We make guidance and display equipment for public buildings and sell it through dealers, who install and service it.
They are asking for a wheeled reception robot with a chest screen, for hotels, clinics and showrooms.

1. We expect to sell 300 a year, at a middle price. It must look finished from every side.
2. It greets guests, turns its face at least 50° to either side, nods at least 12° up and down, and points with two arms raised to the horizontal. The arms carry nothing.
3. The touch screen shows an A5 page upright, between 600 and 1,150 mm above the floor. The face shows over a 1.1 m counter. Total height stays under 1.55 m.
4. It passes an 800 mm doorway with 100 mm to spare on each side, turns on the spot, and weighs at most 55 kg.
5. It finds its way on smooth indoor floors at 0.65 m/s or more, climbs 1:12 ramps, and stays put on them when switched off. It must not drive off a step of 20 mm or more.
6. It works 8 hours on one charge at a mean draw of 60 W. It uses our present dock: two sprung pads 32 mm apart, 108 mm above the floor, charging a 25.6 V pack at 3 A, with a 38 kHz infrared beacon.
7. A stop button halts the wheels within 0.5 s on a level floor. Staff can then roll the robot away by hand, also when it is switched off.
8. With the base held, 100 N sideways on the end of an arm or on the head breaks nothing. Forcing an arm or the head must not wreck its drive.
9. Dealers change the battery with the robot standing, and reach the electronics without removing the head.
10. Our shop machines, cuts, bends, welds and assembles. Regular suppliers cast, extrude, mould and form plastics, print, coat, wind springs and build circuit boards.

The designer's answer:

The brief sets two kinds of load. The robot must move 55 kg on a 1:12 ramp, and it must survive people. The ramp asks 55 × 9.81 / 12 = 45 N, and I add 3% of the weight, 16 N, for rolling. The people are 100 N sideways on the head or an arm's end.

**Keeping the driven wheels on the floor**

A round base turns on the spot without sweeping a corner. I make it 508 mm across, which leaves 146 mm each side in the doorway and still holds a 156 mm wide battery between the wheels.

Two driven wheels and one castor would always touch the floor. But a triangle of contacts, even in a 600 mm base, has its edges only about 110 mm from the centre. Two wheels on a 330 mm track, one castor in front and two behind put the nearest edge at least 117 mm out in the smaller base.

Five rigid contacts fail on a ramp. With the front castor 173 mm past the foot it stands 14 mm up, and the drive wheels hang about 7 mm clear. So the wheels sit on trailing arms that drop 12.6 mm and rise 8.4 mm, while the castors stay rigid and keep the body level. Both arms are pinned to one 15 mm shaft, so the wheels move together. A spring presses each wheel down with 80 N, and the hub's own weight adds 25 N. Friction pads on the arms damp rocking.

Each wheel is a 140 mm hub servo. The ramp needs 61 / 2 × 0.07 = 2.1 N m a wheel against 3 N m rated. At 600°/s it runs at 0.73 m/s. The peak is 6 N m, but I estimate that the front castor lifts at about 4.2 N m, so the driver is set to pull with no more than the rated 3 N m. The two 2 N m brakes hold 4 / 0.07 = 57 N against the ramp's 45 N.

**A frame that covers can leave**

A load-bearing shell would save posts, but then no cover could come off for service. A central mast would stand where battery and computers go. I use a 5 mm steel base plate, four welded posts to a waist plate, and four more to a 5 mm aluminium shoulder plate at 1,023 mm. Battery, power electronics and computers stack up among the lower posts, with the 5.2 kg battery lowest.

The arms hang from the shoulder plate. A pull of 100 N at 263 mm below the shoulder axis loads the two 6902 bearings, 17 mm apart, with 100 × 263 / 17 = 1,550 N, against about 2.2 kN static. The 5 mm steel hanger sees 100 × 313 / (54 × 5² / 6) = 139 MPa across its two M5 threads, against 235 MPa.

**Limbs that give way**

A raised arm of about 0.7 kg, centred some 130 mm out, needs 0.9 N m. The bus servo gives 1.5 N m rated. Driven rigidly, a child pulling 100 N in the swing direction would put 26 N m into gears that stall at 4.4 N m. So each shoulder has a slip clutch set at 2 N m and no end stops; an inductive switch finds zero again.

For the pan, a servo on the axis would block the head's cables. I put it beside the axis with a 30-tooth pinion on a 60-tooth wheel. The cables rise through an 18 mm bore, and the neck gets 2.7 N m; I allow 1 N m for starting and cable drag. The same clutch protects it.

The nod could turn about the head's centre, which needs little torque, but the chin would then need a slot. I put the axis through the centre of a 94 mm neck ball instead, and the head closes round it with an even 1.2 mm gap. The price is torque: 1.5 kg at 131 mm and 16° is 0.53 N m, and I estimate 0.8 N m with the display in front, against 1.5 N m. Bearings on both sides of the servo take the radial load. A clutch stack of 20 mm beside the 34 mm servo does not fit the 49 mm between the yoke's legs, so this joint has end stops only.

**Covers for 300 a year**

Moulds for half a skirt would never pay back at this volume. The large covers are vacuum-formed 3 mm ABS, routed and painted. Forming strays, so brackets are bonded in a fixture, many of the holes float by 0.75 mm, and the side seams are 0.6 mm wide. Skirt and torso part at the sides, because a closed ring would have to go over the head.

Head, arms, neck, shoulder rim and chest cover need lips, bosses and tight joints, so they are injection moulded: eleven moulds, the largest tooling cost here. Brackets and decks are laser-cut sheet, bent where needed, which needs no tooling of its own. Shafts and housings are turned, with both bearing seats of a housing bored in one chucking.

**What is bought, and how it is wired**

Hub servos, bus servos, castors, lidar, computers and displays are catalogue items. The 13.3 inch display shows 165 × 294 mm. The battery is 25.6 V and 20 Ah.

The lidar looks out of a slot above the base ring, with ultrasonic sensors above it. Infrared rangers watch the floor; the middle one looks 340 mm ahead of the front castor, twice the stopping distance of 0.73 × 0.45 / 2 = 0.164 m. Five drop sensors round the base trip at 15 mm.

The arms carry no wires. Each 6 mm motor cable bows forward beside the battery, as slack for the swing axle. Two bundles climb near the rear posts, and the computers' leads pass through slots in the electronics deck and the waist plate.

**Putting together and taking apart**

The base plate gets front castor, swing axle and lower posts first, then the tray with the rear castors, wheels, decks and waist. Skirt and base ring follow. The shoulder plate arrives with arms and pan drive built on, and torso, head and chest cover close it.

Six screws at the back free the nape cover. The chest cover then lifts off its hooks with the display, with the head in place. Two hatches reach the computers, the body board and the servos of arms and pan. For the battery, the dealer draws its plug through the lower hatch, takes four screws out of the rear ring and two out of a keeper, and slides the pack out under the skirt.

**Against the brief**

- Volume and price: the processes suit 300 a year and the trades of shop and suppliers; not costed.
- Finish: covers close every side, with some screws in view at the back; the look is to be judged on the first robot.
- Face and arms: met, 60° each way against 50°, 15° up and down against 12°, arms to 90°.
- Screen and height: met. The picture holds an A5 page of 148 × 210 mm and spans about 703 to 996 mm, the face window stays above 1,120 mm at full nod, and the top is at 1,400 mm.
- Doorway and turning: met with 146 mm a side; the wider base asked for below leaves little more than 100 mm, to be measured. Arms raised forward would sweep a circle of about 700 mm, so it turns with them down.
- Mass: estimated at 45 kg before the wider base and its ballast; to be weighed with them.
- Speed: met, 0.73 m/s against 0.65 m/s.
- Ramp: torque and brakes meet it. Grip at the foot is to be tested, since each wheel presses with only about 64 N there and damper friction can hold back 30 N of that.
- Finding its way, and steps: to be tested, dark glossy floors above all.
- Run time: 512 Wh / 60 W = 8.5 h. Eight hours take 480 Wh, so the pack's ageing is to be worked out. To be tested, since the open brakes alone take 30 W while driving.
- Dock: contacts and receiver match; to be tested.
- Stop: set to 0.45 s. That takes 73 N from tyres that braking unloads to about 164 N, a friction of 0.45; to be tested on polished floors.
- Rolling by hand: met while the pack has charge, as a selector beside the stop button opens the brakes from the battery and leaves about 13 N to push. With the pack flat or out they stay shut, and pushing takes about 57 + 13 = 70 N. That stays open: unless the buyer agrees to it, the brakes need a mechanical release.
- 100 N with the base held: met on paper in the shoulder's bearings and hanger. Arm spar, shoulder plate, yoke, head carrier and pan shaft are still to be calculated; the plastic shells are to be tested, and so is the nod servo's output, which shares the sideways push along its axis.
- Forced limbs: met for arms and pan, missed for the nod. It has no clutch, and 100 N at 131 mm puts 13 N m into gears that stall at 4.4 N m. Before release it must get a slip clutch too, with a wider yoke and neck ball to make room. Their widths, and the openings round them in the head and the covers, are still to be worked out, and the joint is then to be tested.
- Service: met for computers and body board, 154 and 120 mm wide against hatches of 230 and 180 mm. The fan comes out first, and the computers, 110 mm deep, leave end on between the two cable bundles, which stand 122 mm apart. The battery's top passes the skirt's edge with 156.3 − 155 = 1.3 mm to spare; the tolerances of both are to be added up, and the edge trimmed higher if they need more. The base board lies low behind the wheel driver, with the lidar beyond it and the converters outside the posts, so a way to change each through the hatch is to be found and tested.

One weakness lies outside the list. Standing free, the front castor lifts at an estimated 42 N on the head, or 60 N on the screen. To stand 100 N at the head, 45 kg would need 100 × 1,251 / 441 = 284 mm from centre to every edge, which a 600 mm base cannot give.

A leaning guest could pull it over, so a label above the screen asks guests not to lean on the robot. Shut brakes ask for a push of 70 N, which would tip it at the head. A second label, above the brake selector, therefore says to push only at the waist then, 613 mm up, where the castor lifts at 42 × 1,251 / 613 = 86 N.

Labels alone are not enough. Before release the base must grow toward those 600 mm, with wheels and castors 46 mm further out, low ballast within the 55 kg, and wheel springs with more force and travel to keep the grip in a stop and on the ramp. With the nearest edge then about 150 mm out, the head bears 540 × 150 / 1,251 = 65 N; a hard lean still tips it, so both labels stay, and the buyer must be asked whether that is enough among guests. The springs' force and travel, the ballast's mass and the shape of the wider covers are still to be worked out. It is then to be tested by pushing head and screen, and the waist with the 57 + 16 = 73 N that shut brakes ask at 55 kg. None of these changes is in the model yet: it still has the 508 mm base with the wheels, castors and springs described above, and it lacks the ballast and the nod's slip clutch with its wider yoke and neck ball.

design.py (build123d, millimetres) builds the pieces and their assembly, and ends with product, the parts list, where each made piece names the folder of its shop programs. Its other words: bodies: what moves as one, the first standing still; joins: how the copies of a body hold; joints: a tree, each at 0 in the pose drawn; stops: copies that meet at the end of a range; couples: gears, screws, belts and cables; rolls: how it runs on the floor; springs: their two ends; cables: drawn only; order: each copy with the way it comes from, and how far; show: about six seconds of the product at work; along: threaded on before the wire is fixed; yearly: how many are made in a year; spec: the ratings, loads, sizes and flows of such a product; drives: what moves each axis; tools: tool points with their payload. Part 1 of 5:

FILE: design.py
"""Reception robot: two hub servos on a sprung swing axle, two swinging arms, a head that pans and nods. It faces -y;
right and left are as seen from the front."""
import math
from functools import cache

from build123d import *


# ==== Covers
WALL = 3  # vacuum-formed covers and the chest cover
THIN = 2.5  # the other mouldings
COVE = 1.5  # rounds the inside corners of mouldings
SEAM = 0.3  # half the gap between two formed covers
BAND_GAP = 1.2  # skirt and torso stop short of the waist band by the welded posts' tolerance
BASE_R, TORSO_R = 254, 154
TUCK_Z, TUCK_R = 140, 1100  # the base ring draws in below this height
BELL_Z, BELL_R, FLARE_R, TAPER = 190, 1400, 1200, 12.5  # the bell: convex arc, cone, concave arc
RING_Z, SKIRT_Z, BAND_Z, TORSO_Z, TORSO_TOP = 42, 156, 593, 633, 1059
WINDOW_Z, WINDOW_H, WINDOW_R, WINDOW_ARC, WINDOW_LEDGE, PANE_T, RECESS_EDGE = 99.5, 31, 247, 41.3, 4.5, 2, 6
DOCK_Y, DOCK_Z, DOCK_W, DOCK_H, DOCK_PITCH = 243, 108, 124, 32, 32
SWITCH_X, SWITCH_D, JACK_X, JACK_D, CONTACT_D = -46, 19, 46, 8, 5
SLOT_W, SLOT_TOP, SLOT_CORNER, SLOT_BACK, SLOT_COVE, SLOT_FLANGE = 424, 191.5, 18, -135, 24, -109
SCOOP_Z, SCOOP_DROP, SCOOP_ARC, SCOOP_FULLNESS = 400, 196, 61, 2.6  # U-shaped hollow in the skirt
SCOOP_DEPTH, SCOOP_EDGE, SCOOP_FADE = 7, 0.17, (340, 570)
SONAR_Z, SONAR_PITCH, SONAR_HOLE, SONAR_D = (264, 434), 22, 18, 16
REAR_SENSOR_Z, REAR_SONAR_ARC = 225, 160
LOWER_HATCH, UPPER_HATCH = (365, 230, 220, (20, -20)), (790, 180, 230, (24, 0, -24))  # height of the middle, width, height, arcs to the screws
HATCH_CORNER, HATCH_INSET, HATCH_GAP, HATCH_SEAT = 16, 10, 0.8, 0.15  # a screw's flat head rides on the curved, painted face
VENT_Z, VENT_PITCH, VENT_COUNT, VENT_SIZE, VENT_HOLE_PITCH = 395, 9, 9, (110, 4), 14
CHEST_Y, CHEST_Z, CHEST_LEAN = -192, 650, 6  # lower edge of the raised rim
RIM_W, RIM_CORNER, RIM_EDGE, RIM_ROOT = 237, 18, 5.5, 3
RIM_DRAFT, BOSS_DRAFT, RIM_JOINT = 3, 2, 1026  # drafts, and the joint of torso and shoulder rim
PANEL_W, PANEL_Z, PANEL_CORNER, PANEL_GAP = 221, 659, 10, 0.8
TOP_Z, TOP_SLOPE, TOP_BLEND = 1085, 7.5, 50  # the shoulders slope forward
YOKE_R, YOKE_SWEEP, YOKE_HEM, YOKE_NOTCH = 158.5, 170, 1053, 130  # white band round the shoulders; it clears the formed torso by 1.5
COLLAR = [(0, -5), (45, -5), (102, 14), (111, 14), (144.5, -19.5)]  # radius and height over the shoulders
COLLAR_FOOT, WELL_Z, WELL_R, NECK_HOLE = 12, 1071, 46, 48
COVER_DRAW = 47  # the chest cover leaves its mould at this elevation
SCREEN_UP, SCREEN_W, SCREEN_H = 200.5, 166, 294
BROW_UP, BROW_W, BROW_CORNER, BROW_DEPTH = 369, 184, 52, 5  # recess over the screen
LEDGE_UP, LEDGE_TOP, LEDGE_W, LEDGE_CORNER, LEDGE_DEPTH = 11, 32, 156, 24, 10.5  # recess under it
MIC_D, MIC_H, MIC_PITCH, MIC_FUNNEL = 6, 2.7, 24, 9
SHOULDER_Z, BOSS_X, BOSS_R, BOSS_CONE, BOSS_BLEND, BOSS_HOLE = 973, 166, 48, 47, 26, 38
GRILLE_Z = 738
GRILLES = {2: (15, 1.3, (3, 4, 5)), 5.5: (8.5, 1.15, (1, 2, 3))}  # hole: step, oval, rings
STOP_Z, STOP_Y, STOP_PAD, STOP_HOLE = 965, 157, 44, 22.3
RELEASE_ARC, RELEASE_D, RELEASE_L, RELEASE_TURN = -28, 16, 35, 90  # the brakes' release switch, beside the stop button
LEAN_LABEL, PUSH_LABEL, PUSH_LABEL_Z, LABEL_T = (150, 14), (100, 30), 1005, 0.3  # warnings above the screen and above the release switch

# ==== Arms
ARM_X, ARM_REACH, ARM_TOP_R, ARM_TIP_R, ARM_EDGE = 171.5, 287, 47, 24, 7
ARM_CROWN = [(187, 55), (195.5, 0), (201, -70), (205, -155), (207, -240), (206.5, -295)]
ARM_CROWN_AXIS, ARM_KNEE, ARM_CURL, ARM_BACK = 70, -100, 800, 3
HUB_D, HUB_X = 54, 167
SPAR, SPAR_X, SPAR_ENDS, SPAR_SCREW_DROP = (46, 13), 185, (-213, 16), (112, 205)
SPAR_TAPER, SPAR_TAIL = (-115, -180), (22, 9)  # its flanges run out between these heights; width and flange at the tip
STUD_DROP, STUD_WASHER, KEYHOLE, KEYHOLE_SLIDE, RIB_T = 48, (3.2, 9, 0.8), (6.2, 10), 8, 1.2  # the shell's top hangs in a keyhole

# ==== Head
TILT_Z, BALL_R, BALL_TOP, BALL_FLOOR, BALL_NOTCH = 1120, 47, 8, -34.5, 20
HEAD_RISE, HEAD_R, HEAD_POSE = 131, 148.5, -2  # the face looks up by 2 degrees
FACE_Y, FACE_D, FACE_T, FACE_LEDGE = -104, 189, 3, 6
EAR_X, EAR_R, EAR_BLEND, EAR_HOLE, CAP_R, CAP_X = 141.5, 63, 83, 100, 55, 147.5
CHIN_X, CHIN_Z, CHIN_PORT, CHIN_SPREAD = 50, -108, 1.6, 2
SLIT_X, SLIT_SIZE = 116, (10, 1)
LIP_SPAN, LIP_H, BALL_GAP = 240, 2.7, 1.2
NAPE_SLOPE, NAPE_APEX, NAPE_BLEND = 26, 41, 40  # a cone like the collar's leaves a finger 13 of room when the head looks up

# ==== Chassis
SHEET, PLATE = 2, 3  # thin and thick brackets
BASE_Z, BASE_T, BASE_PLATE_R = 43, 5, 244
BASE_TOP = BASE_Z + BASE_T
WHEEL_D, WHEEL_W, TRACK, WHEEL_WELL = 140, 40, 330, (48, 148)
AXLE_Z, AXLE_D, AXLE_FLATS, AXLE_FLAT_L = WHEEL_D / 2, 15, 12, 30
SWING_X, SWING_BAR, SWING_ENDS, SWING_STEP, SWING_NECK = 127, (30, 25), (-135, 28), -70, 14
SWING_Z = AXLE_Z - AXLE_FLATS / 2 + 0.5  # the groove is shallower than the flats, so the clamp squeezes
CLAMP, CLAMP_PITCH, CLAMP_WAY = (AXLE_FLAT_L - 1, 44, 6), (16, 30), 64  # 0.5 of room at each end of the axle's flat
PIVOT_X, PIVOT_Y, PIVOT_Z, PIVOT_BLOCK, PIVOT_PITCH = 116, -121, SWING_Z + SWING_BAR[1] / 2, (20, 25, 42), 15
SWING_SHAFT_D, JOURNAL_D, JOURNAL_L, BUSH_D, BUSH_L = 15, 14, 40, 18, 18
SPRING_PIN_D, SPRING_PIN_L, SPRING_PIN_WALL, SPRING_PIN_CHAMFER, SPRING_PIN_SLOT = 4, 24, 0.8, 0.75, 0.48  # ISO 8752
DROOP, BUMP, BUFFER, DROOP_BUFFER_Y = 6, 4, (16, 8), -47.5  # degrees: 12.6 down and 8.4 up at the wheels
SPRING_D, SPRING_WIRE, SPRING_COILS, SPRING_FITTED, SPRING_FREE, SPRING_SEAT = 24, 2.5, 7, 44, 58, 3.5
SPRING_Z = SWING_Z + SWING_BAR[1] - SPRING_SEAT
SPRING_TOP = SPRING_Z + SPRING_FITTED
SPRING_POST_X, SPRING_POST_PITCH, SPRING_BRIDGE = 102, 48, (46, 64, 5)
DAMPER_Y, DAMPER_SCREW, DAMPER_PAD, DAMPER_WASHER = -52, (8, 20, 13, 5.5), (8.2, 20, 1.5), (8.4, 16, 1.6)  # ISO 7379: shoulder, its length, head
DAMPER_SPRING, DAMPER_COILS, DAMPER_FREE = (12, 1.5), 3, 18.5  # 76 N on four faces at a friction of 0.35: 60 N at the wheels
BLADE, BLADE_SLOT, BLADE_PITCH = (24, 46, 40), (26, 9.5), 26  # foot, leg, width
CASTOR_Y, REAR_CASTOR, CASTOR_H, CASTOR_TRAIL, CASTOR_PITCH, CASTOR_WELL = 186, (80, 162), 78, 13, 32, 55
CASTOR_D, CASTOR_W, CASTOR_TYRE = 60, 67, 24
BRIDGE_SPAN, BRIDGE_W, BRIDGE_L, BRIDGE_PITCH = 124, 84, 176, (158, 44)
BRIDGE_TOP = CASTOR_H + PLATE
BATTERY, BATTERY_Y, KEEPER_W, KEEPER_LIP = (156, 270, 73), 50, 90, 16  # it passes under the skirt when the rear ring is off
TRAY_L, TRAY_PITCH, TRAY_WALL, TRAY_WING = 320, (60, 304), (220, 22), [(156, 130), (156, 152), (104, 188)]
TRAY_FEET = [(60, -75), (-60, -75), (146, 141), (-146, 141), (0, 135), (0, 180)]
EDGE_STRIP, EDGE_STRIP_Y = (80, 8, 1), -20  # length, height and wall: it covers the tray's edge where a wheel's cable crosses it
FOAM_T, FOAM_SET = 3, 2  # free and squeezed
RANGER, RANGER_PITCH, RANGER_R, RANGER_ARC, RANGER_FOOT, RANGER_SETBACK = (29.5, 13, 13.5), 37, 226, 37, 19, 16
RANGER_DIP = 20  # the middle ranger watches the front castor's track 340 ahead of it, twice the stopping distance
DROP_R, DROP_ANGLES, DROP_LIFT = 224, (52, -52, 124, -124, 180), 5  # the rearmost leads the rear castors by 62; it reverses at 0.15 m/s
DROP_SEEN = 15  # a deeper step stops the robot; the foot of a 1:12 ramp reads as 7.5

# ==== Frame
TUBE, TUBE_WALL, TUBE_CORNER, FOOT, FOOT_PITCH = 20, 2, 3, (60, 26, 6), 42
LOWER_PITCH, UPPER_PITCH = (230, 184), (160, 124)
PILLAR_D, PILLAR_L, BASE_PILLARS, DECK_PILLARS = 12, 144, (390, 184), (320, 130)
DECK_Z, DECK_R = BASE_TOP + PILLAR_L, 249.5
DECK_TOP = DECK_Z + SHEET
SHELF_Z, SHELF_R = DECK_TOP + PILLAR_L, 195  # the electronics deck
SHELF_TOP = SHELF_Z + SHEET
WAIST_Z, WAIST_R = 585, 194
WAIST_TOP = WAIST_Z + PLATE
NECK_Z, NECK_T, NECK_R, NECK_FRONT = 1023, 5, 146, -120  # the shoulder plate
NECK_TOP = NECK_Z + NECK_T
CLINCH = {3: (4.2, 6.3, 1.5), 4: (5.4, 7.9, 2), 5: (6.4, 8.7, 2)}  # self-clinching nuts: hole, outside, height
M3_NUT, M4_NUT, M5_NUT = (hole for hole, _, _ in CLINCH.values())
TAB_W, TAB_FOOT, TAB_HOLE, TAB_LEG, BOND = 20, 28, 20, 26, 0.06  # brackets that are bonded into the formed covers
FLOAT_HOLE, WASHER = 5.5, (4.3, 9, 0.8)  # a cover's screws float by 0.75 each way
RING_ARCS, STAY_ARCS, STAY_RISE, SKIRT_FOOT_ARCS = (27, 80), (104, 170), 19, (68, 112, 148)
SKIRT_TOP_ARCS, SKIRT_TONGUE_L, SKIRT_LAP, STRIP_Z, STRIP_W, STRIP_T = (20, 75, 105, 160), 36, 12, (205, 490), 20, 2
BAND_ARCS, TONGUE_ARCS, TORSO_ARCS, TORSO_LIFT = (50, 130), (70, 110), (68, 112), 9
NAPE_ARCS, NAPE_JOG, NAPE_SCREW_Z, NAPE_TOP = (135, 165), (1060, 1072), 1080, 1087  # the rear brackets rise on into the shoulder rim
SEAM_LUG, SEAM_LUG_R, SEAM_LUG_BOND, SEAM_LUG_END, SEAM_LUG_Z, RIM_LUG_Z = (78, 14), 153, 22, 8, (830, 885), 1068
LUG, LUG_SAG, SLOT_SCREW_X, SLOT_SCREW_Y = (16, 35), {LOWER_HATCH: 0.4, UPPER_HATCH: 0.25}, (55, 160), -118
RAIL_UP, RAIL_DEPTH, TORSO_RAIL = (45, 355), 24, (84, 46)  # the torso rail's inner edge, and its depth behind the chest
HOOK_UP, HOOK, HOOK_NOSE, HOOK_LIFT, HOOK_SLOT = (70, 200, 330), 8, 6, 7, (2.3, 6)  # a slot narrows toward its foot
RISER, FRONT_WAY, SENSOR_WAY, PAN_WAY, MOTOR_WAY, REAR_WAY = (70, 122), (0, -95), (168, -91), (0, -68), 108, 202  # where cables pass the plates
RISER_D, DECK_WAY_D, PAN_WAY_D, REAR_SLOT, CABLE_SLOT, MOTOR_CABLE = 28, 22, 16, (170, 30), (116, 18), 6
MOTOR_BEND, MOTOR_BOW, MOTOR_BOW_Z = 21.5, 32, (142, 176)  # a motor's cable bows forward beside the battery, as slack for the swing axle

LIDAR_Y, LIDAR_TURRET, LIDAR_BODY, LIDAR_PITCH = -206, (40, 50, 36.5), (56, 56, 38), (66, 40)
DRIVER_Y, DRIVER, DRIVER_PITCH = 88, (128, 97, 31), (142, 70)
CONVERTER_X, CONVERTER, CONVERTER_PITCH = 178, (74, 74, 32), (88, 50)
COMPUTER_Y, COMPUTER, COMPUTER_PITCH, SHELF_WAY = (48, -88), (130, 110, 48), (144, 80), -20
DRIVER_SOCKETS = [(38, -32), (10, -32), (40, 30), (-40, 30), (-38, -32)]
SERVO_SOCKETS = {"in": (-22, 0), "enable": (-22, 24), "out": (22, 24)}
LOGIC_SOCKETS = {"in": (-22, 0), "navigation": (22, -24), "interface": (22, -8), "body board": (22, 8), "display": (22, 24)}
COMPUTER_SOCKETS = [*((x, -36) for x in (-44, -22, 0, 22, 44)), (-33, -16)]
FAN_Y, FAN, FAN_T, FAN_PITCH, FAN_BORE = 178, 80, 25, 71.5, 76.4
SPEAKER_X, SPEAKER_RISE, SPEAKER_LEAN = 171, 149, 9  # square to the torso's wall
SPEAKER, SPEAKER_PITCH, SPEAKER_CUT, SPEAKER_BOX, SPEAKER_RIM = 78, 63, 73, 55, 3
DUCT, DUCT_H, DUCT_R, SEAL_T = (62, 76), 12.5, 144, 5  # bore and outside; its face follows the torso's wall
VOICE_Y, VOICE, VOICE_PITCH = 112, (84, 56, 20), (94, 40)
VOICE_PORTS = {**{f"mic {k + 1}": (16 * (k - 2), -14) for k in range(5)}, "speaker 1": (32, 14), "link": (16, 14), "supply": (-16, 14), "speaker 2": (-32, 14)}
DISPLAY, DISPLAY_PITCH, DISPLAY_SCREW, DISPLAY_BOX, DISPLAY_SOCKETS = (186, 316, 14), 240, 13, (120, 90, 10), (-34, 22)
BOARD_T, BOARD_RISE, BOARD_CORNER = 1.6, 10, 3
BASE_BOARD, BASE_BOARD_Y, BODY_BOARD, BODY_BOARD_Y = (160, 136), -38, (120, 70), 0
BASE_PORTS = {"battery": (-56, 44), "wheels": (38, 44), "servo rail": (60, 44), "dock": (-70, 26), "jack": (-70, 12), "switch": (-70, -2),
              "logic rail": (-70, -17), "stop": (69, 18), "wheel data": (69, 3), "computer": (69, -12), "servo enable": (69, -26),
              "release": (-24, 61), "brakes": (-54, 61),
              **{f"sensor {k + 1}": (x, -45) for k, x in enumerate((-64, -51, -38, -25, -12, 12, 25, 38, 51, 64))},
              **{f"sensor {k + 11}": (x, -61) for k, x in enumerate((-51, -38, -25, 38, 51))}}
BODY_PORTS = {"servo rail": (44, 24), "logic rail": (-44, 26), "voice": (-54, 10), "link": (-36, -29), "home 1": (38, -29), "home 2": (-20, -29), "home 3": (-4, -29),
              **{f"servo {k + 1}": (x, 25) for k, x in enumerate((22, -26, 6, -10))}}

# ==== Joints
SERVO, SERVO_END, SERVO_HOLES = (30, 48, 34), 13, [(12, 10), (-12, 10), (12, -32), (-12, -32)]
HORN_D, HORN_H, HORN_PCD, HORN_PILOT = 20, 6, 14, 6
B6902, B6805, B6704, B625 = (15, 28, 7, 19.2), (25, 37, 7, 28.8), (20, 27, 4, 22.3), (5, 16, 5, 8.5)  # bore, outside, width, inner ring
SEAT_FIT = 0.01  # N7 seats grip the outer rings
ARM_RANGE, PAN_RANGE, TILT_RANGE, OVERRUN = (-30, 90), 60, 16, 5  # the controller nods by 15, a degree short of the stops
SHAFT_D, SHAFT_END, SHAFT_THREAD, SHAFT_FLAT, SHAFT_NECK, SHAFT_FLANGE, ARM_PCD = 12, 100, 11.5, 11, 19, (32, 5), 24
HOUSING_X, HOUSING_L, HOUSING_D, HOUSING_FLANGE, HOUSING_PCD = 122, 24, 36, (66, 6), 54
HOUSING_END = HOUSING_X + HOUSING_L
HANGER_X, HANGER_T, HANGER_W, HANGER_FOOT, HANGER_PITCH = HOUSING_END - HOUSING_FLANGE[1], 5, 64, 36, 40
FLAG, FLAG_X, HOME_R, HOME_SWITCH, HOME_PITCH, HOME_GAP = (4, 35), 153, 23, (5, 26), 0.5, 0.8
PAN_PIN, PIN_FIT, STOP_POST, PAN_STOP_R = (8, 32), 0.03, (16, 27), 42
CLUTCH_D, LINING_D, LINING_T, SHIM_T, DISC_FITTED = 44, 28, 1.5, 1, 1.45
FORK_GAP, FORK_W, FORK_TAB, FORK_L, CAGE_L = 32, 22, 10, 25.5, 45
SERVO_X = HANGER_X - HANGER_T - CAGE_L - PLATE
MODULE, GEAR_TEETH, PINION_TEETH, GEAR_Z, GEAR_W, BACKLASH = 1, 60, 30, 1009, 10, 0.1
GEAR_CENTRES = MODULE * (GEAR_TEETH + PINION_TEETH) / 2
GEAR_HUB, GEAR_NOSE, GEAR_HUB_Z, GEAR_PIN_Z = 44, 31, 993, 1001
KEY, KEY_Z, KEY_SEAT, KEYWAY = (3, 16), 1008, 1.8, 1.4  # DIN 6885; a low key, for the thin wall
PAN_END, PAN_BORE, PAN_THREAD, PAN_TOP, PAN_D, PAN_FLANGE, PAN_PCD = 980, 18, (1.5, 16), 1064, 44, (62, 5), 53
MESH_SET = 0.5  # the housing slides so far each way, to set the gears' backlash
NECK_FLANGE, NECK_LAND, NECK_PILOT, NECK_PCD, NECK_DOWEL = (42, 12), 37, 22, 29, (3, 10)
PAN_CAGE_L, PAN_STUD, PAN_TURN, PAN_HOME_R = 30, 12, 225, 39  # the pan drive is a shoulder's, hung under the shoulder plate
PINION_FOOT = NECK_Z - CAGE_L - HOUSING_FLANGE[1]
PINION_END = PINION_FOOT - 21
BALL_Z = TILT_Z + BALL_FLOOR
YOKE_T, YOKE_INSIDE, YOKE_W, YOKE_TOP, YOKE_TONGUE = 4, (-26, 23), 30, 15, (16, 68)
TILT_SPACER, TILT_STOP_R, TILT_STOP_D, IDLER_PLAY = (5.2, 10, 4), 62, 8.5, 0.03
CHEEK_W, CHEEK_STEP, CHEEK_TOP, CHEEK_SCREWS = 38, 68, 95, [(10, 86), (-10, 86)]
MAST_X, MAST_STEM, MAST_H, MAST_FRONT, MAST_REAR = -SERVO[2] / 2 - YOKE_T, 36, 84, 36, 14
FACE_PLATE_Y, FACE_PLATE, FACE_PITCH, MAST_PITCH = -84, (150, 186), (126, 162), (24, 56, 13)
FACE_DISPLAY, FACE_DISPLAY_PITCH, CAMERA_Z, CAMERA_PITCH = (165, 100, 10.5), (120, 60), 70, 24
NAPE_Y, NAPE_SCREWS = 128, (30, -30)

UP = (Align.CENTER, Align.CENTER, Align.MIN)
DOWN = (Align.CENTER, Align.CENTER, Align.MAX)
SIDES = (1, -1)


def sin(degrees):
    return math.sin(math.radians(degrees))


def cos(degrees):
    return math.cos(math.radians(degrees))


def tan(degrees):
    return math.tan(math.radians(degrees))


def grid(dx, dy, x=0, y=0):
    """The corners of a rectangle about (x, y)."""
    return [(x + i * dx / 2, y + j * dy / 2) for i in SIDES for j in SIDES]


def polar(radius, angle):
    """A point in plan; angles count from straight ahead toward +x."""
    return radius * sin(angle), -radius * cos(angle)


def bolt_circle(diameter):
    return [polar(diameter / 2, a) for a in (45, 135, 225, 315)]


def shifted(points, by):
    """The line through points, moved to its left."""
    ways = [(Vector(b) - Vector(a)).normalized() for a, b in zip(points, points[1:])]
    lefts = [Vector(-w.Y, w.X) for w in (ways[0], *ways, ways[-1])]
    moved = [Vector(p) + (a + b) * by / (1 + a.dot(b)) for p, a, b in zip(points, lefts, lefts[1:])]
    return [(p.X, p.Y) for p in moved]


def outline(points, radii=()):
    """A closed sketch through points; radii pairs the number of a corner with its rounding."""
    with BuildSketch() as sketch:
        with BuildLine():
            Polyline(*points, close=True)
        make_face()
        for corner, radius in radii:
            fillet(sketch.vertices().sort_by_distance((*points[corner], 0))[0], radius)
    return sketch.sketch


def lathe_section(points):
    """Half the section of a round piece, from (radius, z) points."""
    return Plane.XZ * outline(points)


def folded(t, *points):
    """Section of sheet that lies left of the line through points; bends have an inner radius of t."""
    radii = []
    for k, (a, b, c) in enumerate(zip(points, points[1:], points[2:]), 1):
        left = (Vector(b) - Vector(a)).cross(Vector(c) - Vector(b)).Z > 0
        radii += [(k, 2 * t if left else t), (-1 - k, t if left else 2 * t)]
    return outline([*points, *shifted(points, t)[::-1]], radii)


def holes(diameter, places, plane=Plane.XY, depth=40):
    """Drills that reach half the depth to each side of the plane."""
    return [plane * Pos(*p) * Cylinder(diameter / 2, depth, mode=Mode.PRIVATE) for p in places]


# ==== The skin
CONE_Z = BELL_Z + BELL_R * sin(TAPER)
CONE_R = BASE_R - BELL_R * (1 - cos(TAPER))
FLARE_Z = CONE_Z + (CONE_R - TORSO_R - FLARE_R * (1 - cos(TAPER))) / tan(TAPER)
WAIST_END = FLARE_Z + FLARE_R * sin(TAPER)
CHEST = Plane((0, CHEST_Y, CHEST_Z), (1, 0, 0), (0, -cos(CHEST_LEAN), sin(CHEST_LEAN)))
TOP = Plane((0, 0, TOP_Z), (1, 0, 0), (0, -sin(TOP_SLOPE), cos(TOP_SLOPE)))
DRAW = Vector(0, -cos(COVER_DRAW), sin(COVER_DRAW))
HEAD = Pos(0, 0, TILT_Z) * Rot(HEAD_POSE, 0, 0)
SKULL = HEAD * Pos(0, 0, HEAD_RISE)


def girth(z, inset=0):
    """Radius of the round body at height z, on a surface that lies inset below the skin."""
    if z < TUCK_Z:
        return BASE_R - TUCK_R + math.sqrt((TUCK_R - inset) ** 2 - (TUCK_Z - z) ** 2)
    if z < CONE_Z - inset * sin(TAPER):
        return BASE_R - BELL_R + math.sqrt((BELL_R - inset) ** 2 - max(z - BELL_Z, 0) ** 2)
    if z < FLARE_Z - inset * sin(TAPER):
        return CONE_R - (z - CONE_Z) * tan(TAPER) - inset / cos(TAPER)
    return TORSO_R + FLARE_R - math.sqrt((FLARE_R + inset) ** 2 - max(WAIST_END - z, 0) ** 2)


def ease(t):
    t = min(max(t, 0), 1)
    return t * t * (3 - 2 * t)


def skin_point(angle, z):
    """A point of the body's skin, with the skirt's scoop."""
    across, down = abs(angle) / SCOOP_ARC, max(SCOOP_Z - z, 0) / SCOOP_DROP
    inside = 1 - (across ** SCOOP_FULLNESS + down ** SCOOP_FULLNESS) ** (1 / SCOOP_FULLNESS)
    fade = ease((SCOOP_FADE[1] - z) / (SCOOP_FADE[1] - SCOOP_FADE[0]))
    return Vector(*polar(girth(z) - SCOOP_DEPTH * fade * ease(inside / SCOOP_EDGE), angle), z)


def skin_normal(angle, z):
    along = skin_point(angle + 0.1, z) - skin_point(angle - 0.1, z)
    return along.cross(skin_point(angle, z + 0.5) - skin_point(angle, z - 0.5)).normalized()


def on_skin(angle, z):
    """A place on the skin: z points out, y up the wall."""
    normal = skin_normal(angle, z)
    return Location(Plane(skin_point(angle, z), Vector(0, 0, 1).cross(normal), normal))


def bell(z0, z1, inset=0):
    """The round body between two heights."""
    breaks = (TUCK_Z, BELL_Z, CONE_Z - inset * sin(TAPER), FLARE_Z - inset * sin(TAPER), WAIST_END)
    levels = [z0, *(z for z in breaks if z0 < z < z1), z1]
    with BuildPart() as body:
        with BuildSketch(Plane.XZ):
            with BuildLine():
                for a, b in zip(levels, levels[1:]):
                    low, middle, high = [(girth(z, inset), z) for z in (a, (a + b) / 2, b)]
                    if abs(low[0] + high[0] - 2 * middle[0]) < 1e-6:
                        Line(low, high)
                    else:
                        ThreePointArc(low, middle, high)
                Polyline((girth(z1, inset), z1), (0, z1), (0, z0), (girth(z0, inset), z0))
            make_face()
        revolve(axis=Axis.Z)
    return body.part


def half_room(side, z0, z1):
    """The room of one half cover: side -1 is the front."""
    return Solid.make_box(600, 300, z1 - z0, Plane((-300, SEAM if side > 0 else -300 - SEAM, z0)))


def pocket(width, height, corner, depth, slope, inset=0):
    """A recess under z = 0 with sloping walls; its sizes hold at the mouth."""
    with BuildPart() as tool:
        for z in (-depth - inset, 2):
            grow = z / tan(slope) + inset / sin(slope)
            with BuildSketch(Plane.XY.offset(z)):
                RectangleRounded(width + 2 * grow, height + 2 * grow, corner + grow)
        loft(ruled=True)
    return tool.part


def window_band(r0, r1, h0, h1):
    """The round-ended band of the base window between two radii, h0 and h1 high."""
    with BuildPart() as band:
        section = lathe_section([(r0, -h0 / 2), (r1, -h1 / 2), (r1, h1 / 2), (r0, h0 / 2)])
        revolve(Rot(0, 0, -90 - WINDOW_ARC) * section, Axis.Z, 2 * WINDOW_ARC)
        for side in SIDES:
            end = Rot(0, 0, side * WINDOW_ARC - 90) * lathe_section([(r0, 0), (r1, 0), (r1, h1 / 2), (r0, h0 / 2)])
            revolve(end, Axis((0, 0, 0), (*polar(-side, side * WINDOW_ARC), 0)), 180)
    return Pos(0, 0, WINDOW_Z) * band.part


@cache
def ring_body(side, inset):
    with BuildPart() as body:
        add(bell(RING_Z - 20, SKIRT_Z + 20, inset).rotate(Axis.Z, -90 * side))
        if side < 0:
            with BuildPart(mode=Mode.SUBTRACT):
                floor = WINDOW_H + 1.4 + 2 * inset * tan(22.5)
                add(window_band(WINDOW_R - inset - 2, WINDOW_R - inset + 14, floor - 4, floor + 28))
                Cylinder(WINDOW_R - inset, SKIRT_Z, align=UP, mode=Mode.SUBTRACT)
        else:
            depth = BASE_R - DOCK_Y
            recess = pocket(DOCK_W + 2 * depth, DOCK_H + 2 * depth, 8 + depth, depth, 45, inset)
            add(Pos(0, BASE_R, DOCK_Z) * Rot(-90, 0, 0) * recess, mode=Mode.SUBTRACT)
        tuck = max((f for f in body.faces() if f.inner_wires()), key=lambda f: f.area)
        fillet(tuck.inner_wires()[0].edges(), RECESS_EDGE - inset)
    return body.part


@cache
def skirt_body(side, inset):
    if side > 0:
        return bell(SKIRT_Z - 20, BAND_Z + 20, inset)
    angles = [3 * k for k in range(-30, 31)]
    with BuildPart() as body:
        for z in range(SKIRT_Z - 20, BAND_Z + 30, 14):
            with BuildSketch(Plane.XY.offset(z)):
                with BuildLine():
                    points = []
                    for angle in angles:
                        point, outward = skin_point(angle, z), Vector(*polar(1, angle))
                        points.append(Vector(point.X, point.Y) - outward * inset / skin_normal(angle, z).dot(outward))
                    add(Edge.make_spline(points, parameters=angles))
                    Line(points[-1], points[0])
                make_face()
        loft()
    return body.part


@cache
def torso_body(side, inset):
    reach = 40
    with BuildPart() as body:
        add(bell(TORSO_Z - 20, TORSO_TOP + 20, inset).rotate(Axis.Z, -90 * side))
        for s in SIDES:  # shoulder bosses
            face = BOSS_R - inset * tan(BOSS_CONE / 2)
            with BuildPart() as pad:
                with Locations(Plane((s * (BOSS_X - inset), 0, SHOULDER_Z), (0, -side, 0), (s, 0, 0)).offset(3)):
                    Cone(face + reach / tan(BOSS_CONE), face - 3 / tan(BOSS_CONE), reach + 3, align=DOWN)
                split(bisect_by=Plane((s * (BOSS_X - inset), 0, 0), z_dir=(s, side * tan(BOSS_DRAFT), 0)), keep=Keep.BOTTOM)
                fillet(pad.faces().sort_by(Axis((0, 0, 0), (s, 0, 0)))[-1].edges(), RECESS_EDGE - inset)
        fillet([e for e in body.edges().filter_by(GeomType.BSPLINE) if abs((e @ 0.5).X) < TORSO_R - inset + 0.5], BOSS_BLEND + inset)
        if side < 0:  # raised rim of the chest panel
            with BuildPart() as rim:
                with BuildSketch(CHEST.offset(-inset)):
                    with Locations((0, inset)):
                        RectangleRounded(RIM_W - 2 * inset, 470, RIM_CORNER - inset, align=(Align.CENTER, Align.MIN))
                extrude(amount=-110, taper=-RIM_DRAFT)
                fillet(rim.faces().sort_by(Axis(CHEST.origin, CHEST.z_dir))[-1].edges(), RIM_EDGE - inset)
                split(bisect_by=Plane.XY.offset(TORSO_TOP + 20), keep=Keep.BOTTOM)
            roots = [e for e in body.edges().filter_by(GeomType.LINE, reverse=True)
                     if all(p.Y < -80 and abs(math.hypot(p.X, p.Y) - girth(p.Z, inset)) < 0.01 for p in (e @ 0, e @ 0.5, e @ 1)) and rim.part.distance_to(e @ 0.5) < 0.01]
            fillet([e for e in roots if (e @ 0.5).Z < TORSO_TOP + 19], RIM_ROOT + inset)
        else:  # pads for the stop button and the brake release
            with BuildPart(mode=Mode.PRIVATE) as pad:
                with Locations(Pos(0, STOP_Y - inset, STOP_Z) * Rot(-90, 0, 0)):
                    Cone(STOP_PAD / 2 - inset * tan(22.5) + 15, STOP_PAD / 2 - inset * tan(22.5), 15, align=DOWN)
                fillet(pad.faces().sort_by(Axis.Y)[-1].edges(), RECESS_EDGE - inset)
            add([pad.part, pad.part.rotate(Axis.Z, RELEASE_ARC)])
    return body.part


def formed_half(body, side, z0, z1):
    with BuildPart() as half:
        add(body(side, 0))
        add(half_room(side, z0, z1), mode=Mode.INTERSECT)
        add(body(side, WALL), mode=Mode.SUBTRACT)
    return half.part


def rounded_opening(width, z0, z1, corner):
    """An outline as seen from the front, in x and z."""
    with BuildSketch() as sketch:
        with Locations((0, (z0 + z1) / 2)):
            RectangleRounded(width, z1 - z0, corner)
    return sketch.sketch


def window_opening():
    half = WINDOW_H / 2 - WINDOW_LEDGE
    return rounded_opening(2 * WINDOW_R * sin(WINDOW_ARC) + half, WINDOW_Z - half, WINDOW_Z + half, half - 1)


def slot_opening():
    return rounded_opening(SLOT_W, SKIRT_Z - 30, SLOT_TOP, SLOT_CORNER)


def hatch_opening(hatch):
    z, width, height, _ = hatch
    return rounded_opening(width + 2 * HATCH_GAP, z - height / 2 - HATCH_GAP, z + height / 2 + HATCH_GAP, HATCH_CORNER - 2)


def hatch_fixings(hatch):
    """Places of the screws; y points over the nearer edge."""
    z, _, height, arcs = hatch
    return [on_skin(180 + arc, z + k * (height / 2 - HATCH_INSET)) * Rot(0, 0, 90 - 90 * k) for k in SIDES for arc in arcs]


def chest_opening():
    x, z, top = PANEL_W / 2 + PANEL_GAP, PANEL_Z - PANEL_GAP, TORSO_TOP + 10
    right = [(x, z), (x, RIM_JOINT), (YOKE_NOTCH, RIM_JOINT), (YOKE_NOTCH, top)]
    corner = PANEL_CORNER + PANEL_GAP
    return outline(right + [(-a, b) for a, b in right[::-1]], [(0, corner), (7, corner), *[(k, 8.5) for k in (2, 3, 4, 5)]])


DOCK_HOLES = [(s * DOCK_PITCH / 2, CONTACT_D + 0.5) for s in SIDES] + [(JACK_X, JACK_D + 0.5), (SWITCH_X, SWITCH_D + 0.5)]
SLOT_SCREWS = [(s * x, SLOT_SCREW_Y) for x in SLOT_SCREW_X for s in SIDES]
FACE_BOSSES = grid(*FACE_PITCH)
SONARS = [on_skin(s * math.degrees(SONAR_PITCH / 2 / (girth(z) - SCOOP_DEPTH)), z) for z in SONAR_Z for s in SIDES]
REAR_SENSORS = [on_skin(a, REAR_SENSOR_Z) for a in (REAR_SONAR_ARC, -REAR_SONAR_ARC, 180)]  # two sonars and the dock's receiver
STOP_AT = Pos(0, STOP_Y, STOP_Z) * Rot(-90, 0, 0)
RELEASE_AT = Rot(0, 0, RELEASE_ARC) * STOP_AT


def rim_radius(z):
    return YOKE_R - (z - RIM_JOINT) * tan(1)


def on_rim(angle, z):
    """A place on the shoulder rim's wall: z points out, y up."""
    return Rot(0, 0, angle) * Pos(0, -rim_radius(z), z) * Rot(89, 0, 0)


def seam_lugs(on_wall, z, radius, wall):
    """The middles of the lugs that cross both side seams at this height; x points to the rear."""
    arc = 90 + math.degrees((SEAM_LUG[0] / 2 - SEAM_LUG_BOND) / radius)
    return [on_wall(s * arc, z) * Pos(0, 0, -wall - 2 * BOND) * Rot(0, 0, 90 - 90 * s) for s in SIDES]


LUG_NUT = Pos(0, 0, -SEAM_LUG_R) * Rot(0, math.degrees((SEAM_LUG[0] / 2 - SEAM_LUG_END) / SEAM_LUG_R), 0) * Pos(0, 0, SEAM_LUG_R)
TORSO_LUGS = [at for z in SEAM_LUG_Z for at in seam_lugs(on_skin, z, girth(z, WALL), WALL)]
RIM_LUGS = seam_lugs(on_rim, RIM_LUG_Z, rim_radius(RIM_LUG_Z) - THIN, THIN)
SEAM_SCREWS = [at * LUG_NUT * Pos(0, 0, WALL + 3 * BOND) for at in TORSO_LUGS]
RIM_SCREWS = [at * LUG_NUT * Pos(0, 0, THIN + 3 * BOND) for at in RIM_LUGS] + [on_rim(s * a, NAPE_SCREW_Z) for a in NAPE_ARCS for s in SIDES]


def grille(side, diameter):
    """Sound holes of one torso half, in ovals about the speakers."""
    places, (step, oval, rings) = [], GRILLES[diameter]
    for ring in rings:
        for k in range(3 * ring):
            turn = (k + 0.5) * 60 / ring
            z = GRILLE_Z + ring * step * cos(turn)
            arc = math.degrees(ring * step * oval * sin(turn) / girth(z))
            places += [on_skin(s * (90 + side * arc), z) for s in SIDES]
    return places


def make_base_ring_front():
    with BuildPart() as ring:
        add(formed_half(ring_body, -1, RING_Z, SKIRT_Z - SEAM))
        extrude(Plane.XZ * window_opening(), 300, dir=(0, -1, 0), mode=Mode.SUBTRACT)
    return ring.part


def make_base_ring_rear():
    with BuildPart() as ring:
        add(formed_half(ring_body, 1, RING_Z, SKIRT_Z - SEAM))
        for x, diameter in DOCK_HOLES:
            add(holes(diameter, [(x, DOCK_Z)], Plane.XZ.offset(-DOCK_Y)), mode=Mode.SUBTRACT)
        with Locations(*STAY_SCREWS):  # it comes off from outside, as the battery's door
            Cylinder(4.5 / 2, 20, mode=Mode.SUBTRACT)
    return ring.part


def make_base_window():
    with BuildPart() as pane:
        Cylinder(WINDOW_R + PANE_T, SKIRT_Z, align=UP)
        Cylinder(WINDOW_R, SKIRT_Z, align=UP, mode=Mode.SUBTRACT)
        add(window_band(WINDOW_R - 3, WINDOW_R + 5, WINDOW_H, WINDOW_H), mode=Mode.INTERSECT)
    return pane.part


def make_skirt_front():
    with BuildPart() as skirt:
        add(formed_half(skirt_body, -1, SKIRT_Z + SEAM, BAND_Z - BAND_GAP))
        extrude(Plane.XZ * slot_opening(), 300, dir=(0, -1, 0), mode=Mode.SUBTRACT)
        with Locations(*SONARS):
            Cylinder(SONAR_HOLE / 2, 20, mode=Mode.SUBTRACT)
    return skirt.part


def make_skirt_rear():
    with BuildPart() as skirt:
        add(formed_half(skirt_body, 1, SKIRT_Z + SEAM, BAND_Z - BAND_GAP))
        extrude(Plane.XZ * hatch_opening(LOWER_HATCH), 300, dir=(0, 1, 0), mode=Mode.SUBTRACT)
        with Locations(*REAR_SENSORS):
            Cylinder(SONAR_HOLE / 2, 20, mode=Mode.SUBTRACT)
    return skirt.part


STRIP_R = BELL_R - WALL - 0.3
STRIP_ARC = [math.degrees(math.asin((z - BELL_Z) / STRIP_R)) for z in STRIP_Z]


@cache
def make_seam_strip():  # bonded behind a side edge of the front skirt; the rear skirt laps over it
    with BuildPart() as strip:
        with BuildSketch(Plane.XZ):
            with BuildLine():
                outer, inner = [CenterArc((BASE_R - BELL_R, BELL_Z), r, STRIP_ARC[0], STRIP_ARC[1] - STRIP_ARC[0]) for r in (STRIP_R, STRIP_R - STRIP_T)]
                Line(outer @ 0, inner @ 0)
                Line(outer @ 1, inner @ 1)
            make_face()
        extrude(amount=STRIP_W / 2, both=True)
    return strip.part


def hatch_body(hatch, inset=0):
    z, _, height, _ = hatch
    return bell(z - height / 2 - 40, z + height / 2 + 40, inset)


def hatch_plane(hatch):
    """Square to the skin at the hatch's middle: corners and slots are routed from this side."""
    return Plane(on_skin(180, hatch[0]))


def hatch_level(hatch, x, z):
    """How far up that plane a point of the wall lies."""
    return hatch_plane(hatch).to_local_coords(Vector(x, math.sqrt(girth(z, WALL / 2) ** 2 - x ** 2), z)).Y


def hatch_corners(hatch):
    """The middles of the four roundings, on that plane."""
    z, width, height, _ = hatch
    x = width / 2 - HATCH_CORNER
    return [(s * x, hatch_level(hatch, x, z + k * (height / 2 + 0.5)) - k * HATCH_CORNER) for s in SIDES for k in SIDES]


VENTS = [(0, hatch_level(LOWER_HATCH, 0, VENT_Z) + VENT_PITCH * (k - (VENT_COUNT - 1) / 2)) for k in range(VENT_COUNT)]
VENT_HOLES = [(s * VENT_HOLE_PITCH / 2, VENTS[0][1] - VENT_PITCH) for s in SIDES]  # they hold the hatch while it is routed


def hatch_panel(hatch):
    z, width, height, _ = hatch
    with BuildPart() as lid:
        add(hatch_body(hatch))
        add(hatch_body(hatch, WALL), mode=Mode.SUBTRACT)
        with Locations((0, 150, z)):
            Box(width, 300, height, mode=Mode.INTERSECT)
        with BuildSketch(hatch_plane(hatch)):
            for x, y in hatch_corners(hatch):
                with Locations((x + math.copysign(HATCH_CORNER, x), y + math.copysign(HATCH_CORNER, y))):
                    Rectangle(2 * HATCH_CORNER, 2 * HATCH_CORNER)
            with Locations(*hatch_corners(hatch)):
                Circle(HATCH_CORNER, mode=Mode.SUBTRACT)
            if hatch == LOWER_HATCH:  # the fan blows through it
                with Locations(*VENTS):
                    SlotOverall(*VENT_SIZE)
                add(cut_round((4.5, VENT_HOLES)))
        extrude(amount=60, both=True, mode=Mode.SUBTRACT)
        with Locations(*hatch_fixings(hatch)):
            Cylinder(4.5 / 2, 20, mode=Mode.SUBTRACT)
    return lid.part


def make_lower_hatch():  # for the computers and the fan
    return hatch_panel(LOWER_HATCH)


def make_upper_hatch():  # for the boards and the servos
    return hatch_panel(UPPER_HATCH)


def make_waist_band():
    with BuildPart() as band:
        add(bell(BAND_Z + SEAM, TORSO_Z - SEAM))
        add(bell(BAND_Z, TORSO_Z, WALL), mode=Mode.SUBTRACT)
    return band.part


def torso_half(side):
    with BuildPart() as torso:
        add(formed_half(torso_body, side, TORSO_Z + BAND_GAP, TORSO_TOP))
        add(holes(BOSS_HOLE, [(0, SHOULDER_Z)], Plane.YZ, 400), mode=Mode.SUBTRACT)
        for diameter in GRILLES:
            with Locations(*grille(side, diameter)):
                Cylinder(diameter / 2, 10, rotation=(0, 0, 30), mode=Mode.SUBTRACT)
    return torso.part


def make_torso_front():
    with BuildPart() as torso:
        add(torso_half(-1))
        extrude(Plane.XZ * chest_opening(), 300, dir=(0, -1, 0), mode=Mode.SUBTRACT)
    return torso.part


def make_torso_rear():
    with BuildPart() as torso:
        add(torso_half(1))
        for diameter, places in ((STOP_HOLE, [STOP_AT]), (RELEASE_D + 0.5, [RELEASE_AT]), (4.5, SEAM_SCREWS)):
            with Locations(*places):
                Cylinder(diameter / 2, 20, mode=Mode.SUBTRACT)
        extrude(Plane.XZ * hatch_opening(UPPER_HATCH), 300, dir=(0, 1, 0), mode=Mode.SUBTRACT)
    return torso.part


def shoulder_block(inset):
    """All that lies behind the chest plane and under the shoulders."""
    corner_z = (TOP_Z + (CHEST_Y - CHEST_Z * tan(CHEST_LEAN)) * tan(TOP_SLOPE)) / (1 - tan(CHEST_LEAN) * tan(TOP_SLOPE))
    chest = [(CHEST_Y + (z - CHEST_Z) * tan(CHEST_LEAN), z) for z in (CHEST_Z - 60, corner_z)]
    line = shifted([*chest, (260, TOP_Z + 260 * tan(TOP_SLOPE))], -inset)
    with BuildPart() as block:
        extrude(Plane.YZ * outline([*line, (line[2][0], line[0][1])], [(1, TOP_BLEND - inset)]), 200, both=True)
    return block.part


def shoulder_plan(half_width, radius, sweep):
    """Plan of the shoulders: a circle that sweeps forward into the sides of the chest."""
    centre = Vector(half_width + sweep, -math.sqrt((radius + sweep) ** 2 - (half_width + sweep) ** 2))
    meet = centre * radius / (radius + sweep)
    with BuildSketch() as plan:
        with BuildLine():
            ThreePointArc(meet, (0, radius), (-meet.X, meet.Y))
            for s in SIDES:
                TangentArc((s * half_width, centre.Y), (s * meet.X, meet.Y), tangent=(0, 1))
            Polyline((half_width, centre.Y), (half_width, -230), (-half_width, -230), (-half_width, centre.Y))
        make_face()
    return plan.sketch


def panel_plan(gap=0):
    rim = (RIM_W - PANEL_W) / 2 + 1
    return Pos(0, 0, CHEST_Z - 20) * shoulder_plan(PANEL_W / 2 + gap, YOKE_R - rim + gap, YOKE_SWEEP + rim - gap)


@cache
def yoke_body(inset):
    foot = RIM_JOINT - 5 - inset
    lean = (RIM_JOINT - foot) * tan(1) - inset
    with BuildPart() as body:
        extrude(Pos(0, 0, foot) * shoulder_plan(RIM_W / 2 + 0.3 + lean, YOKE_R + lean, YOKE_SWEEP - lean), 110, dir=(0, 0, 1), taper=1)
        add(shoulder_block(inset), mode=Mode.INTERSECT)
        crown = [f for f in body.faces() if f.normal_at().Z > 0.05]
        rim = [e for f in crown for e in f.edges() if abs(e.position_at(0.5).X) > 1 or e.position_at(0.5).Y > 0]
        fillet([e for e in rim if e.position_at(0.5).Z > foot + 1], RIM_EDGE - inset)
    return body.part


def under_hem():
    """All that lies under the lower edge of the shoulder rim."""
    hem = [(-240, RIM_JOINT + SEAM), (-90, RIM_JOINT + SEAM), (-76, YOKE_HEM - 8), (0, YOKE_HEM), (200, YOKE_HEM)]
    with BuildPart() as room:
        extrude(Plane.YZ * outline([*hem, (200, SHOULDER_Z), (-240, SHOULDER_Z)], [(1, 6), (2, 28), (3, 200)]), 200, both=True)
    return room.part


@cache
def whole_rim():
    with BuildPart() as rim:
        add(yoke_body(0))
        add(yoke_body(THIN), mode=Mode.SUBTRACT)
        extrude(panel_plan(0.1), 600, dir=(0, 0, 1), mode=Mode.SUBTRACT)
        add(under_hem(), mode=Mode.SUBTRACT)
    return rim.part


# The shoulders part at the side seams, like the body, so that their covers come off with the head in place
@cache
def rim_moulding():
    with BuildPart() as rim:
        add(whole_rim())
        add(half_room(1, SHOULDER_Z, TILT_Z), mode=Mode.INTERSECT)
    return rim.part


def make_shoulder_rim():
    with BuildPart() as rim:
        add(rim_moulding())
        with Locations(*RIM_SCREWS):
            Cylinder(4.5 / 2, 12, mode=Mode.SUBTRACT)
    return rim.part


def front_rim(side):
    with BuildPart() as rim:
        add(whole_rim())
        add(half_room(-1, SHOULDER_Z, TILT_Z), mode=Mode.INTERSECT)
        split(bisect_by=Plane.YZ)
        if side < 0:
            mirror(about=Plane.YZ, mode=Mode.REPLACE)
    return rim.part


def make_right_front_rim():
    return front_rim(1)


def make_left_front_rim():
    return front_rim(-1)

def mouth(body, recess):
    """The edges where a recess breaks through the skin of a body."""
    lining = [f for f in body.faces() if all(recess.distance_to(e @ 0.5) < 0.01 for e in f.edges())]
    skin = [e for f in body.faces() if f not in lining for e in f.edges()]
    return [e for f in lining for e in f.edges() if e in skin]


@cache
def cover_body(inset):
    collar = shifted(COLLAR, -inset)
    with BuildPart() as body:
        add(shoulder_block(inset))
        with Locations(TOP):
            Cylinder(COLLAR[2][0], 36, mode=Mode.SUBTRACT)
        section = outline([*collar, (collar[-1][0] - 20, -30), (0, -30)], [(1, 60 + inset), (2, 20 - inset), (3, 12 - inset)])
        revolve(TOP * (Rot(0, 0, 90) * (Plane.XZ * section)), Axis(TOP.origin, TOP.z_dir))
        feet = [e for e in body.edges() if all(115 < Vector(p.X, p.Y).length < 130 and p.Z < 0.1 for p in (TOP.to_local_coords(e @ k) for k in (0, 0.5, 1)))]
        fillet(feet, COLLAR_FOOT + inset)
        well = WELL_R + inset * tan(20)
        with BuildPart(mode=Mode.PRIVATE) as dish:  # a level well leaves room to lift the cover under the neck ball
            Cone(well, well + 44 / tan(40), 44, align=UP, rotation=(0, 0, 90))
            fillet(dish.faces().sort_by(Axis.Z)[0].edges(), COVE + inset)
        with BuildPart(mode=Mode.PRIVATE) as brow:
            add(pocket(BROW_W, 120, BROW_CORNER, BROW_DEPTH, 35, inset))
            fillet(brow.faces().sort_by(Axis.Z)[0].edges(), COVE + inset)
        with BuildPart(mode=Mode.PRIVATE) as ledge:
            add(Pos(0, LEDGE_TOP - 35) * pocket(LEDGE_W, 70, LEDGE_CORNER, LEDGE_DEPTH + 2, 45, inset))
            sill = Plane((0, LEDGE_UP, 0), z_dir=(0, 1, 1)).offset(-inset)
            split(bisect_by=sill)
            fillet(ledge.faces().filter_by(sill)[0].edges().sort_by(Axis.Z)[:-1], COVE + inset)
        for recess in (Pos(0, 0, WELL_Z - inset) * dish.part, CHEST * Pos(0, BROW_UP + 60) * brow.part, CHEST * ledge.part):
            add(recess, mode=Mode.SUBTRACT)
            if inset:
                fillet(mouth(body.part, recess), COVE)
    return body.part


CHEST_MICS = [Location(Plane(CHEST.from_local_coords((k * MIC_PITCH, LEDGE_UP + 5, -5)), (1, 0, 0), DRAW)) for k in (-1, 0, 1)]
MIC_SINK = (MIC_FUNNEL - MIC_D) / 2


def mic_funnels():
    return [at * Pos(0, 0, 1) * Cone(MIC_D / 2, MIC_FUNNEL / 2 + 1, MIC_SINK + 1, align=DOWN, mode=Mode.PRIVATE) for at in CHEST_MICS]


def cover_half(side):
    with BuildPart() as cover:
        add(cover_body(0))
        extrude(panel_plan(), 600, dir=(0, 0, 1), mode=Mode.INTERSECT)
        add(cover_body(WALL), mode=Mode.SUBTRACT)
        add(holes(NECK_HOLE, [(0, 0)], Plane.XY.offset(WELL_Z)), mode=Mode.SUBTRACT)
        add(half_room(side, BAND_Z, TILT_Z), mode=Mode.INTERSECT)
    return cover.part


def make_nape_cover():
    return cover_half(1)


def make_chest_cover():
    with BuildPart() as cover:
        add(cover_half(-1))
        with BuildSketch(Plane.XZ):
            with Locations((0, PANEL_Z)):
                Rectangle(400, 120)
                RectangleRounded(PANEL_W + 0.1, 200, PANEL_CORNER, align=(Align.CENTER, Align.MIN), mode=Mode.SUBTRACT)
        extrude(amount=300, mode=Mode.SUBTRACT)
        with BuildSketch(CHEST):
            with Locations((0, SCREEN_UP)):
                RectangleRounded(SCREEN_W, SCREEN_H, 3)
        extrude(amount=8, dir=DRAW, both=True, mode=Mode.SUBTRACT)
        with Locations(*CHEST_MICS):
            Cylinder(MIC_D / 2 + 0.05, 10, mode=Mode.SUBTRACT)
        add(mic_funnels(), mode=Mode.SUBTRACT)
    return cover.part


def slot_section(inset):
    """Top of the lidar slot's floor, back wall and flange, in y and z; closed underneath."""
    floor, top = SKIRT_Z - SEAM, DECK_Z
    line = shifted([(-280, floor), (SLOT_BACK - 2, floor), (SLOT_BACK, top), (SLOT_FLANGE + 30, top)], -inset)
    return outline([*line, (line[3][0], floor - 20), (-280, floor - 20)], [(1, SLOT_COVE + inset), (2, 6 - inset)])


SLOT_FLOOR_R = BASE_R - WALL - 0.8


def make_slot_floor():
    with BuildPart() as floor:
        extrude(Plane.YZ * slot_section(0), 260, both=True)
        extrude(Plane.YZ * slot_section(WALL), 260, both=True, mode=Mode.SUBTRACT)
        Cylinder(SLOT_FLOOR_R, 2 * DECK_Z + 20, mode=Mode.INTERSECT)
        split(bisect_by=Plane.XZ.offset(-SLOT_FLANGE))
        add(holes(4.5, SLOT_SCREWS, Plane.XY.offset(DECK_Z), 12), mode=Mode.SUBTRACT)
    return floor.part


# ==== Arms: the origin lies on the shoulder axis, x points outward
def arm_plan(inset):
    top, tip, length = ARM_TOP_R - inset, ARM_TIP_R - inset, ARM_REACH - ARM_TIP_R
    lean = math.degrees(math.asin((top - tip) / length))
    with BuildSketch() as plan:
        with BuildLine():
            upper = ThreePointArc((top * cos(lean), -top * sin(lean)), (0, top), (-top * cos(lean), -top * sin(lean)))
            lower = ThreePointArc((tip * cos(lean), -length - tip * sin(lean)), (0, -length - tip), (-tip * cos(lean), -length - tip * sin(lean)))
            Line(upper @ 0, lower @ 0)
            Line(upper @ 1, lower @ 1)
        make_face()
    return plan.sketch


def arm_face_x(z, depth=0):
    """The arm's inner face curls away from the body toward the tip."""
    return ARM_X + ARM_CURL - math.sqrt((ARM_CURL - depth) ** 2 - min(z - ARM_KNEE, 0) ** 2)


def arm_inboard(depth):
    """All that lies on the body's side of a surface at this depth in the arm."""
    top, tip = 90, -ARM_REACH - 45
    with BuildPart() as room:
        with BuildSketch(Plane.XZ):
            with BuildLine():
                Polyline((arm_face_x(tip, depth), tip), (ARM_X - 35, tip), (ARM_X - 35, top), (ARM_X + depth, top), (ARM_X + depth, ARM_KNEE))
                TangentArc((ARM_X + depth, ARM_KNEE), (arm_face_x(tip, depth), tip), tangent=(0, -1))
            make_face()
        extrude(amount=90, both=True)
    return room.part


@cache
def arm_body(inset):
    with BuildPart() as body:
        with BuildSketch(Plane.XZ):
            with BuildLine():
                crown = Spline(*shifted(ARM_CROWN, -inset))
                Polyline(crown @ 1, (ARM_CROWN_AXIS, (crown @ 1).Y), (ARM_CROWN_AXIS, (crown @ 0).Y), crown @ 0)
            make_face()
        crowned = revolve(axis=Axis((ARM_CROWN_AXIS, 0, 0), (0, 0, 1)), mode=Mode.PRIVATE)
        extrude(Plane.YZ.offset(ARM_X - 10) * arm_plan(inset - 13 * tan(2)), 60, dir=(1, 0, 0), taper=2)
        add(crowned.rotate(Axis((ARM_CROWN_AXIS, 0, 0), (0, 0, 1)), 180), mode=Mode.INTERSECT)
        fillet(body.faces().filter_by(GeomType.REVOLUTION)[0].edges(), ARM_EDGE - inset)
    return body.part


def boss(height, hole, depth):
    """A drafted screw boss that stands on z = 0, with its cored hole."""
    with BuildPart() as post:
        Cone(hole / 2 + 1.8, hole / 2 + 1.8 + height * tan(0.6), height, align=UP)
        Cone(hole / 2, hole / 2 - depth * tan(0.5), depth, align=UP, mode=Mode.SUBTRACT)
    return post.part


def crown_x(z):
    (x0, z0), (x1, z1) = next(pair for pair in zip(ARM_CROWN, ARM_CROWN[1:]) if pair[1][1] <= z)
    return x0 + (x1 - x0) * (z - z0) / (z1 - z0)


STUD_X, SPAR_FACE = SPAR_X - 0.1, SPAR_X + PLATE
ARM_BOSSES = [(STUD_X, -STUD_DROP), *((SPAR_FACE, -drop) for drop in SPAR_SCREW_DROP)]  # face and height


def arm_rib(z):
    """Stands on the spar and ties a boss to both side walls."""
    height = crown_x(z) - SPAR_FACE
    root = RIB_T / 2 + height * tan(0.6)
    section = outline([(SPAR_FACE, z - RIB_T / 2), (SPAR_FACE + height, z - root), (SPAR_FACE + height, z + root), (SPAR_FACE, z + RIB_T / 2)])
    with BuildPart() as rib:
        extrude(Plane.XZ * section, ARM_TOP_R, both=True)
        add(arm_body(1), mode=Mode.INTERSECT)
        add(holes(4, [(0, z)], Plane.YZ.offset(SPAR_FACE), 60), mode=Mode.SUBTRACT)
    return rib.part


@cache
def make_arm_shell():
    with BuildPart() as shell:
        add(arm_body(0))
        add(arm_inboard(ARM_BACK), mode=Mode.SUBTRACT)
        add(arm_body(THIN), mode=Mode.SUBTRACT)
        for x, z in ARM_BOSSES:
            height = crown_x(z) - x - 1
            add(Pos(x, 0, z) * Rot(0, 90, 0) * boss(height, 2.3, height - 1.5))
            add(arm_rib(z))
    return shell.part


@cache
def make_arm_back():
    with BuildPart() as back:
        extrude(Plane.YZ.offset(ARM_X - 5) * arm_plan(0.2), 40, dir=(1, 0, 0))
        add(arm_inboard(ARM_BACK), mode=Mode.INTERSECT)
        add(arm_inboard(0), mode=Mode.SUBTRACT)
        with Locations(Plane.YZ.offset(HUB_X)):  # hub
            Cone(HUB_D / 2 - 0.1, HUB_D / 2 + 0.1, ARM_X - HUB_X + 1, align=UP)
            Cone(HUB_D / 2 - 1.9, HUB_D / 2 - 2.1, ARM_X - HUB_X, align=UP, mode=Mode.SUBTRACT)
        add(holes(SHAFT_NECK + 0.4, [(0, 0)], Plane.YZ.offset(ARM_X)), mode=Mode.SUBTRACT)
        for drop in SPAR_SCREW_DROP:  # sunk screw seats, which a driver reaches when the arm is raised
            with Locations(Plane((SPAR_X, 0, -drop), z_dir=(1, 0, 0))):
                Cone(5.9, 5.6, SPAR_X - arm_face_x(-drop) - 1.5, align=DOWN)
                Cylinder(1.6, 20, mode=Mode.SUBTRACT)
            add(arm_seat_well(-drop), mode=Mode.SUBTRACT)
    return back.part


def arm_seat_well(z):
    return Plane((SPAR_X - THIN, 0, z), z_dir=(-1, 0, 0)) * Solid.make_cone(3.4, 3.7, SPAR_X - arm_face_x(z) + 2)


# ==== Head: the origin is the centre of the ball
@cache
def skull_body(inset):
    """Ball and ears, turned about the ear axis, without the flat of the face."""
    radius = HEAD_R - inset
    outward = Vector(math.sqrt(HEAD_R ** 2 - EAR_BLEND ** 2), EAR_BLEND) / HEAD_R
    blend, corner = outward * radius, Vector(EAR_X - inset, EAR_R - inset * 0.55)
    with BuildPart() as skull:
        with BuildSketch() as section:
            with BuildLine():
                ThreePointArc(blend, (0, radius), (-blend.X, blend.Y))
                for s in SIDES:
                    TangentArc((s * blend.X, blend.Y), (s * corner.X, corner.Y), tangent=(s * outward.Y, -outward.X))
                ear = EAR_X - inset + EAR_R * tan(2)
                Polyline(corner, (ear, 0), (-ear, 0), (-corner.X, corner.Y))
            make_face()
            if inset:
                fillet([v for v in section.vertices() if abs(v.Y - corner.Y) < 0.01], COVE)
        revolve(axis=Axis.X)
    return skull.part.rotate(Axis.X, -90)


@cache
def head_body(side, inset):
    with BuildPart() as body:
        add(skull_body(inset))
        if side < 0:
            split(bisect_by=Plane.XZ.offset(-FACE_Y - inset), keep=Keep.BOTTOM)
            with Locations(Pos(0, FACE_Y + FACE_T + inset, 0) * Rot(90, 0, 0)):  # rebate of the window
                Cone(FACE_D / 2 + 0.2 + inset, FACE_D / 2 + 0.4 + inset, 8, align=UP, mode=Mode.SUBTRACT)
            if inset:
                fillet(body.faces().filter_by(Plane.XZ).sort_by(Axis.Y)[0].outer_wire().edges(), COVE)
        else:
            reach = 3 * HEAD_R
            with Locations(Pos(0, 0, -HEAD_RISE) * Rot(TILT_RANGE, 0, 0) * Pos(0, 0, inset / cos(NAPE_SLOPE) - NAPE_APEX)):
                Cone(0, reach / tan(NAPE_SLOPE), reach, align=UP, rotation=(0, 0, -90), mode=Mode.INTERSECT)
            fillet(body.faces().filter_by(GeomType.CONE).sort_by(Axis.Z)[0].edges(), NAPE_BLEND - inset)
    return body.part
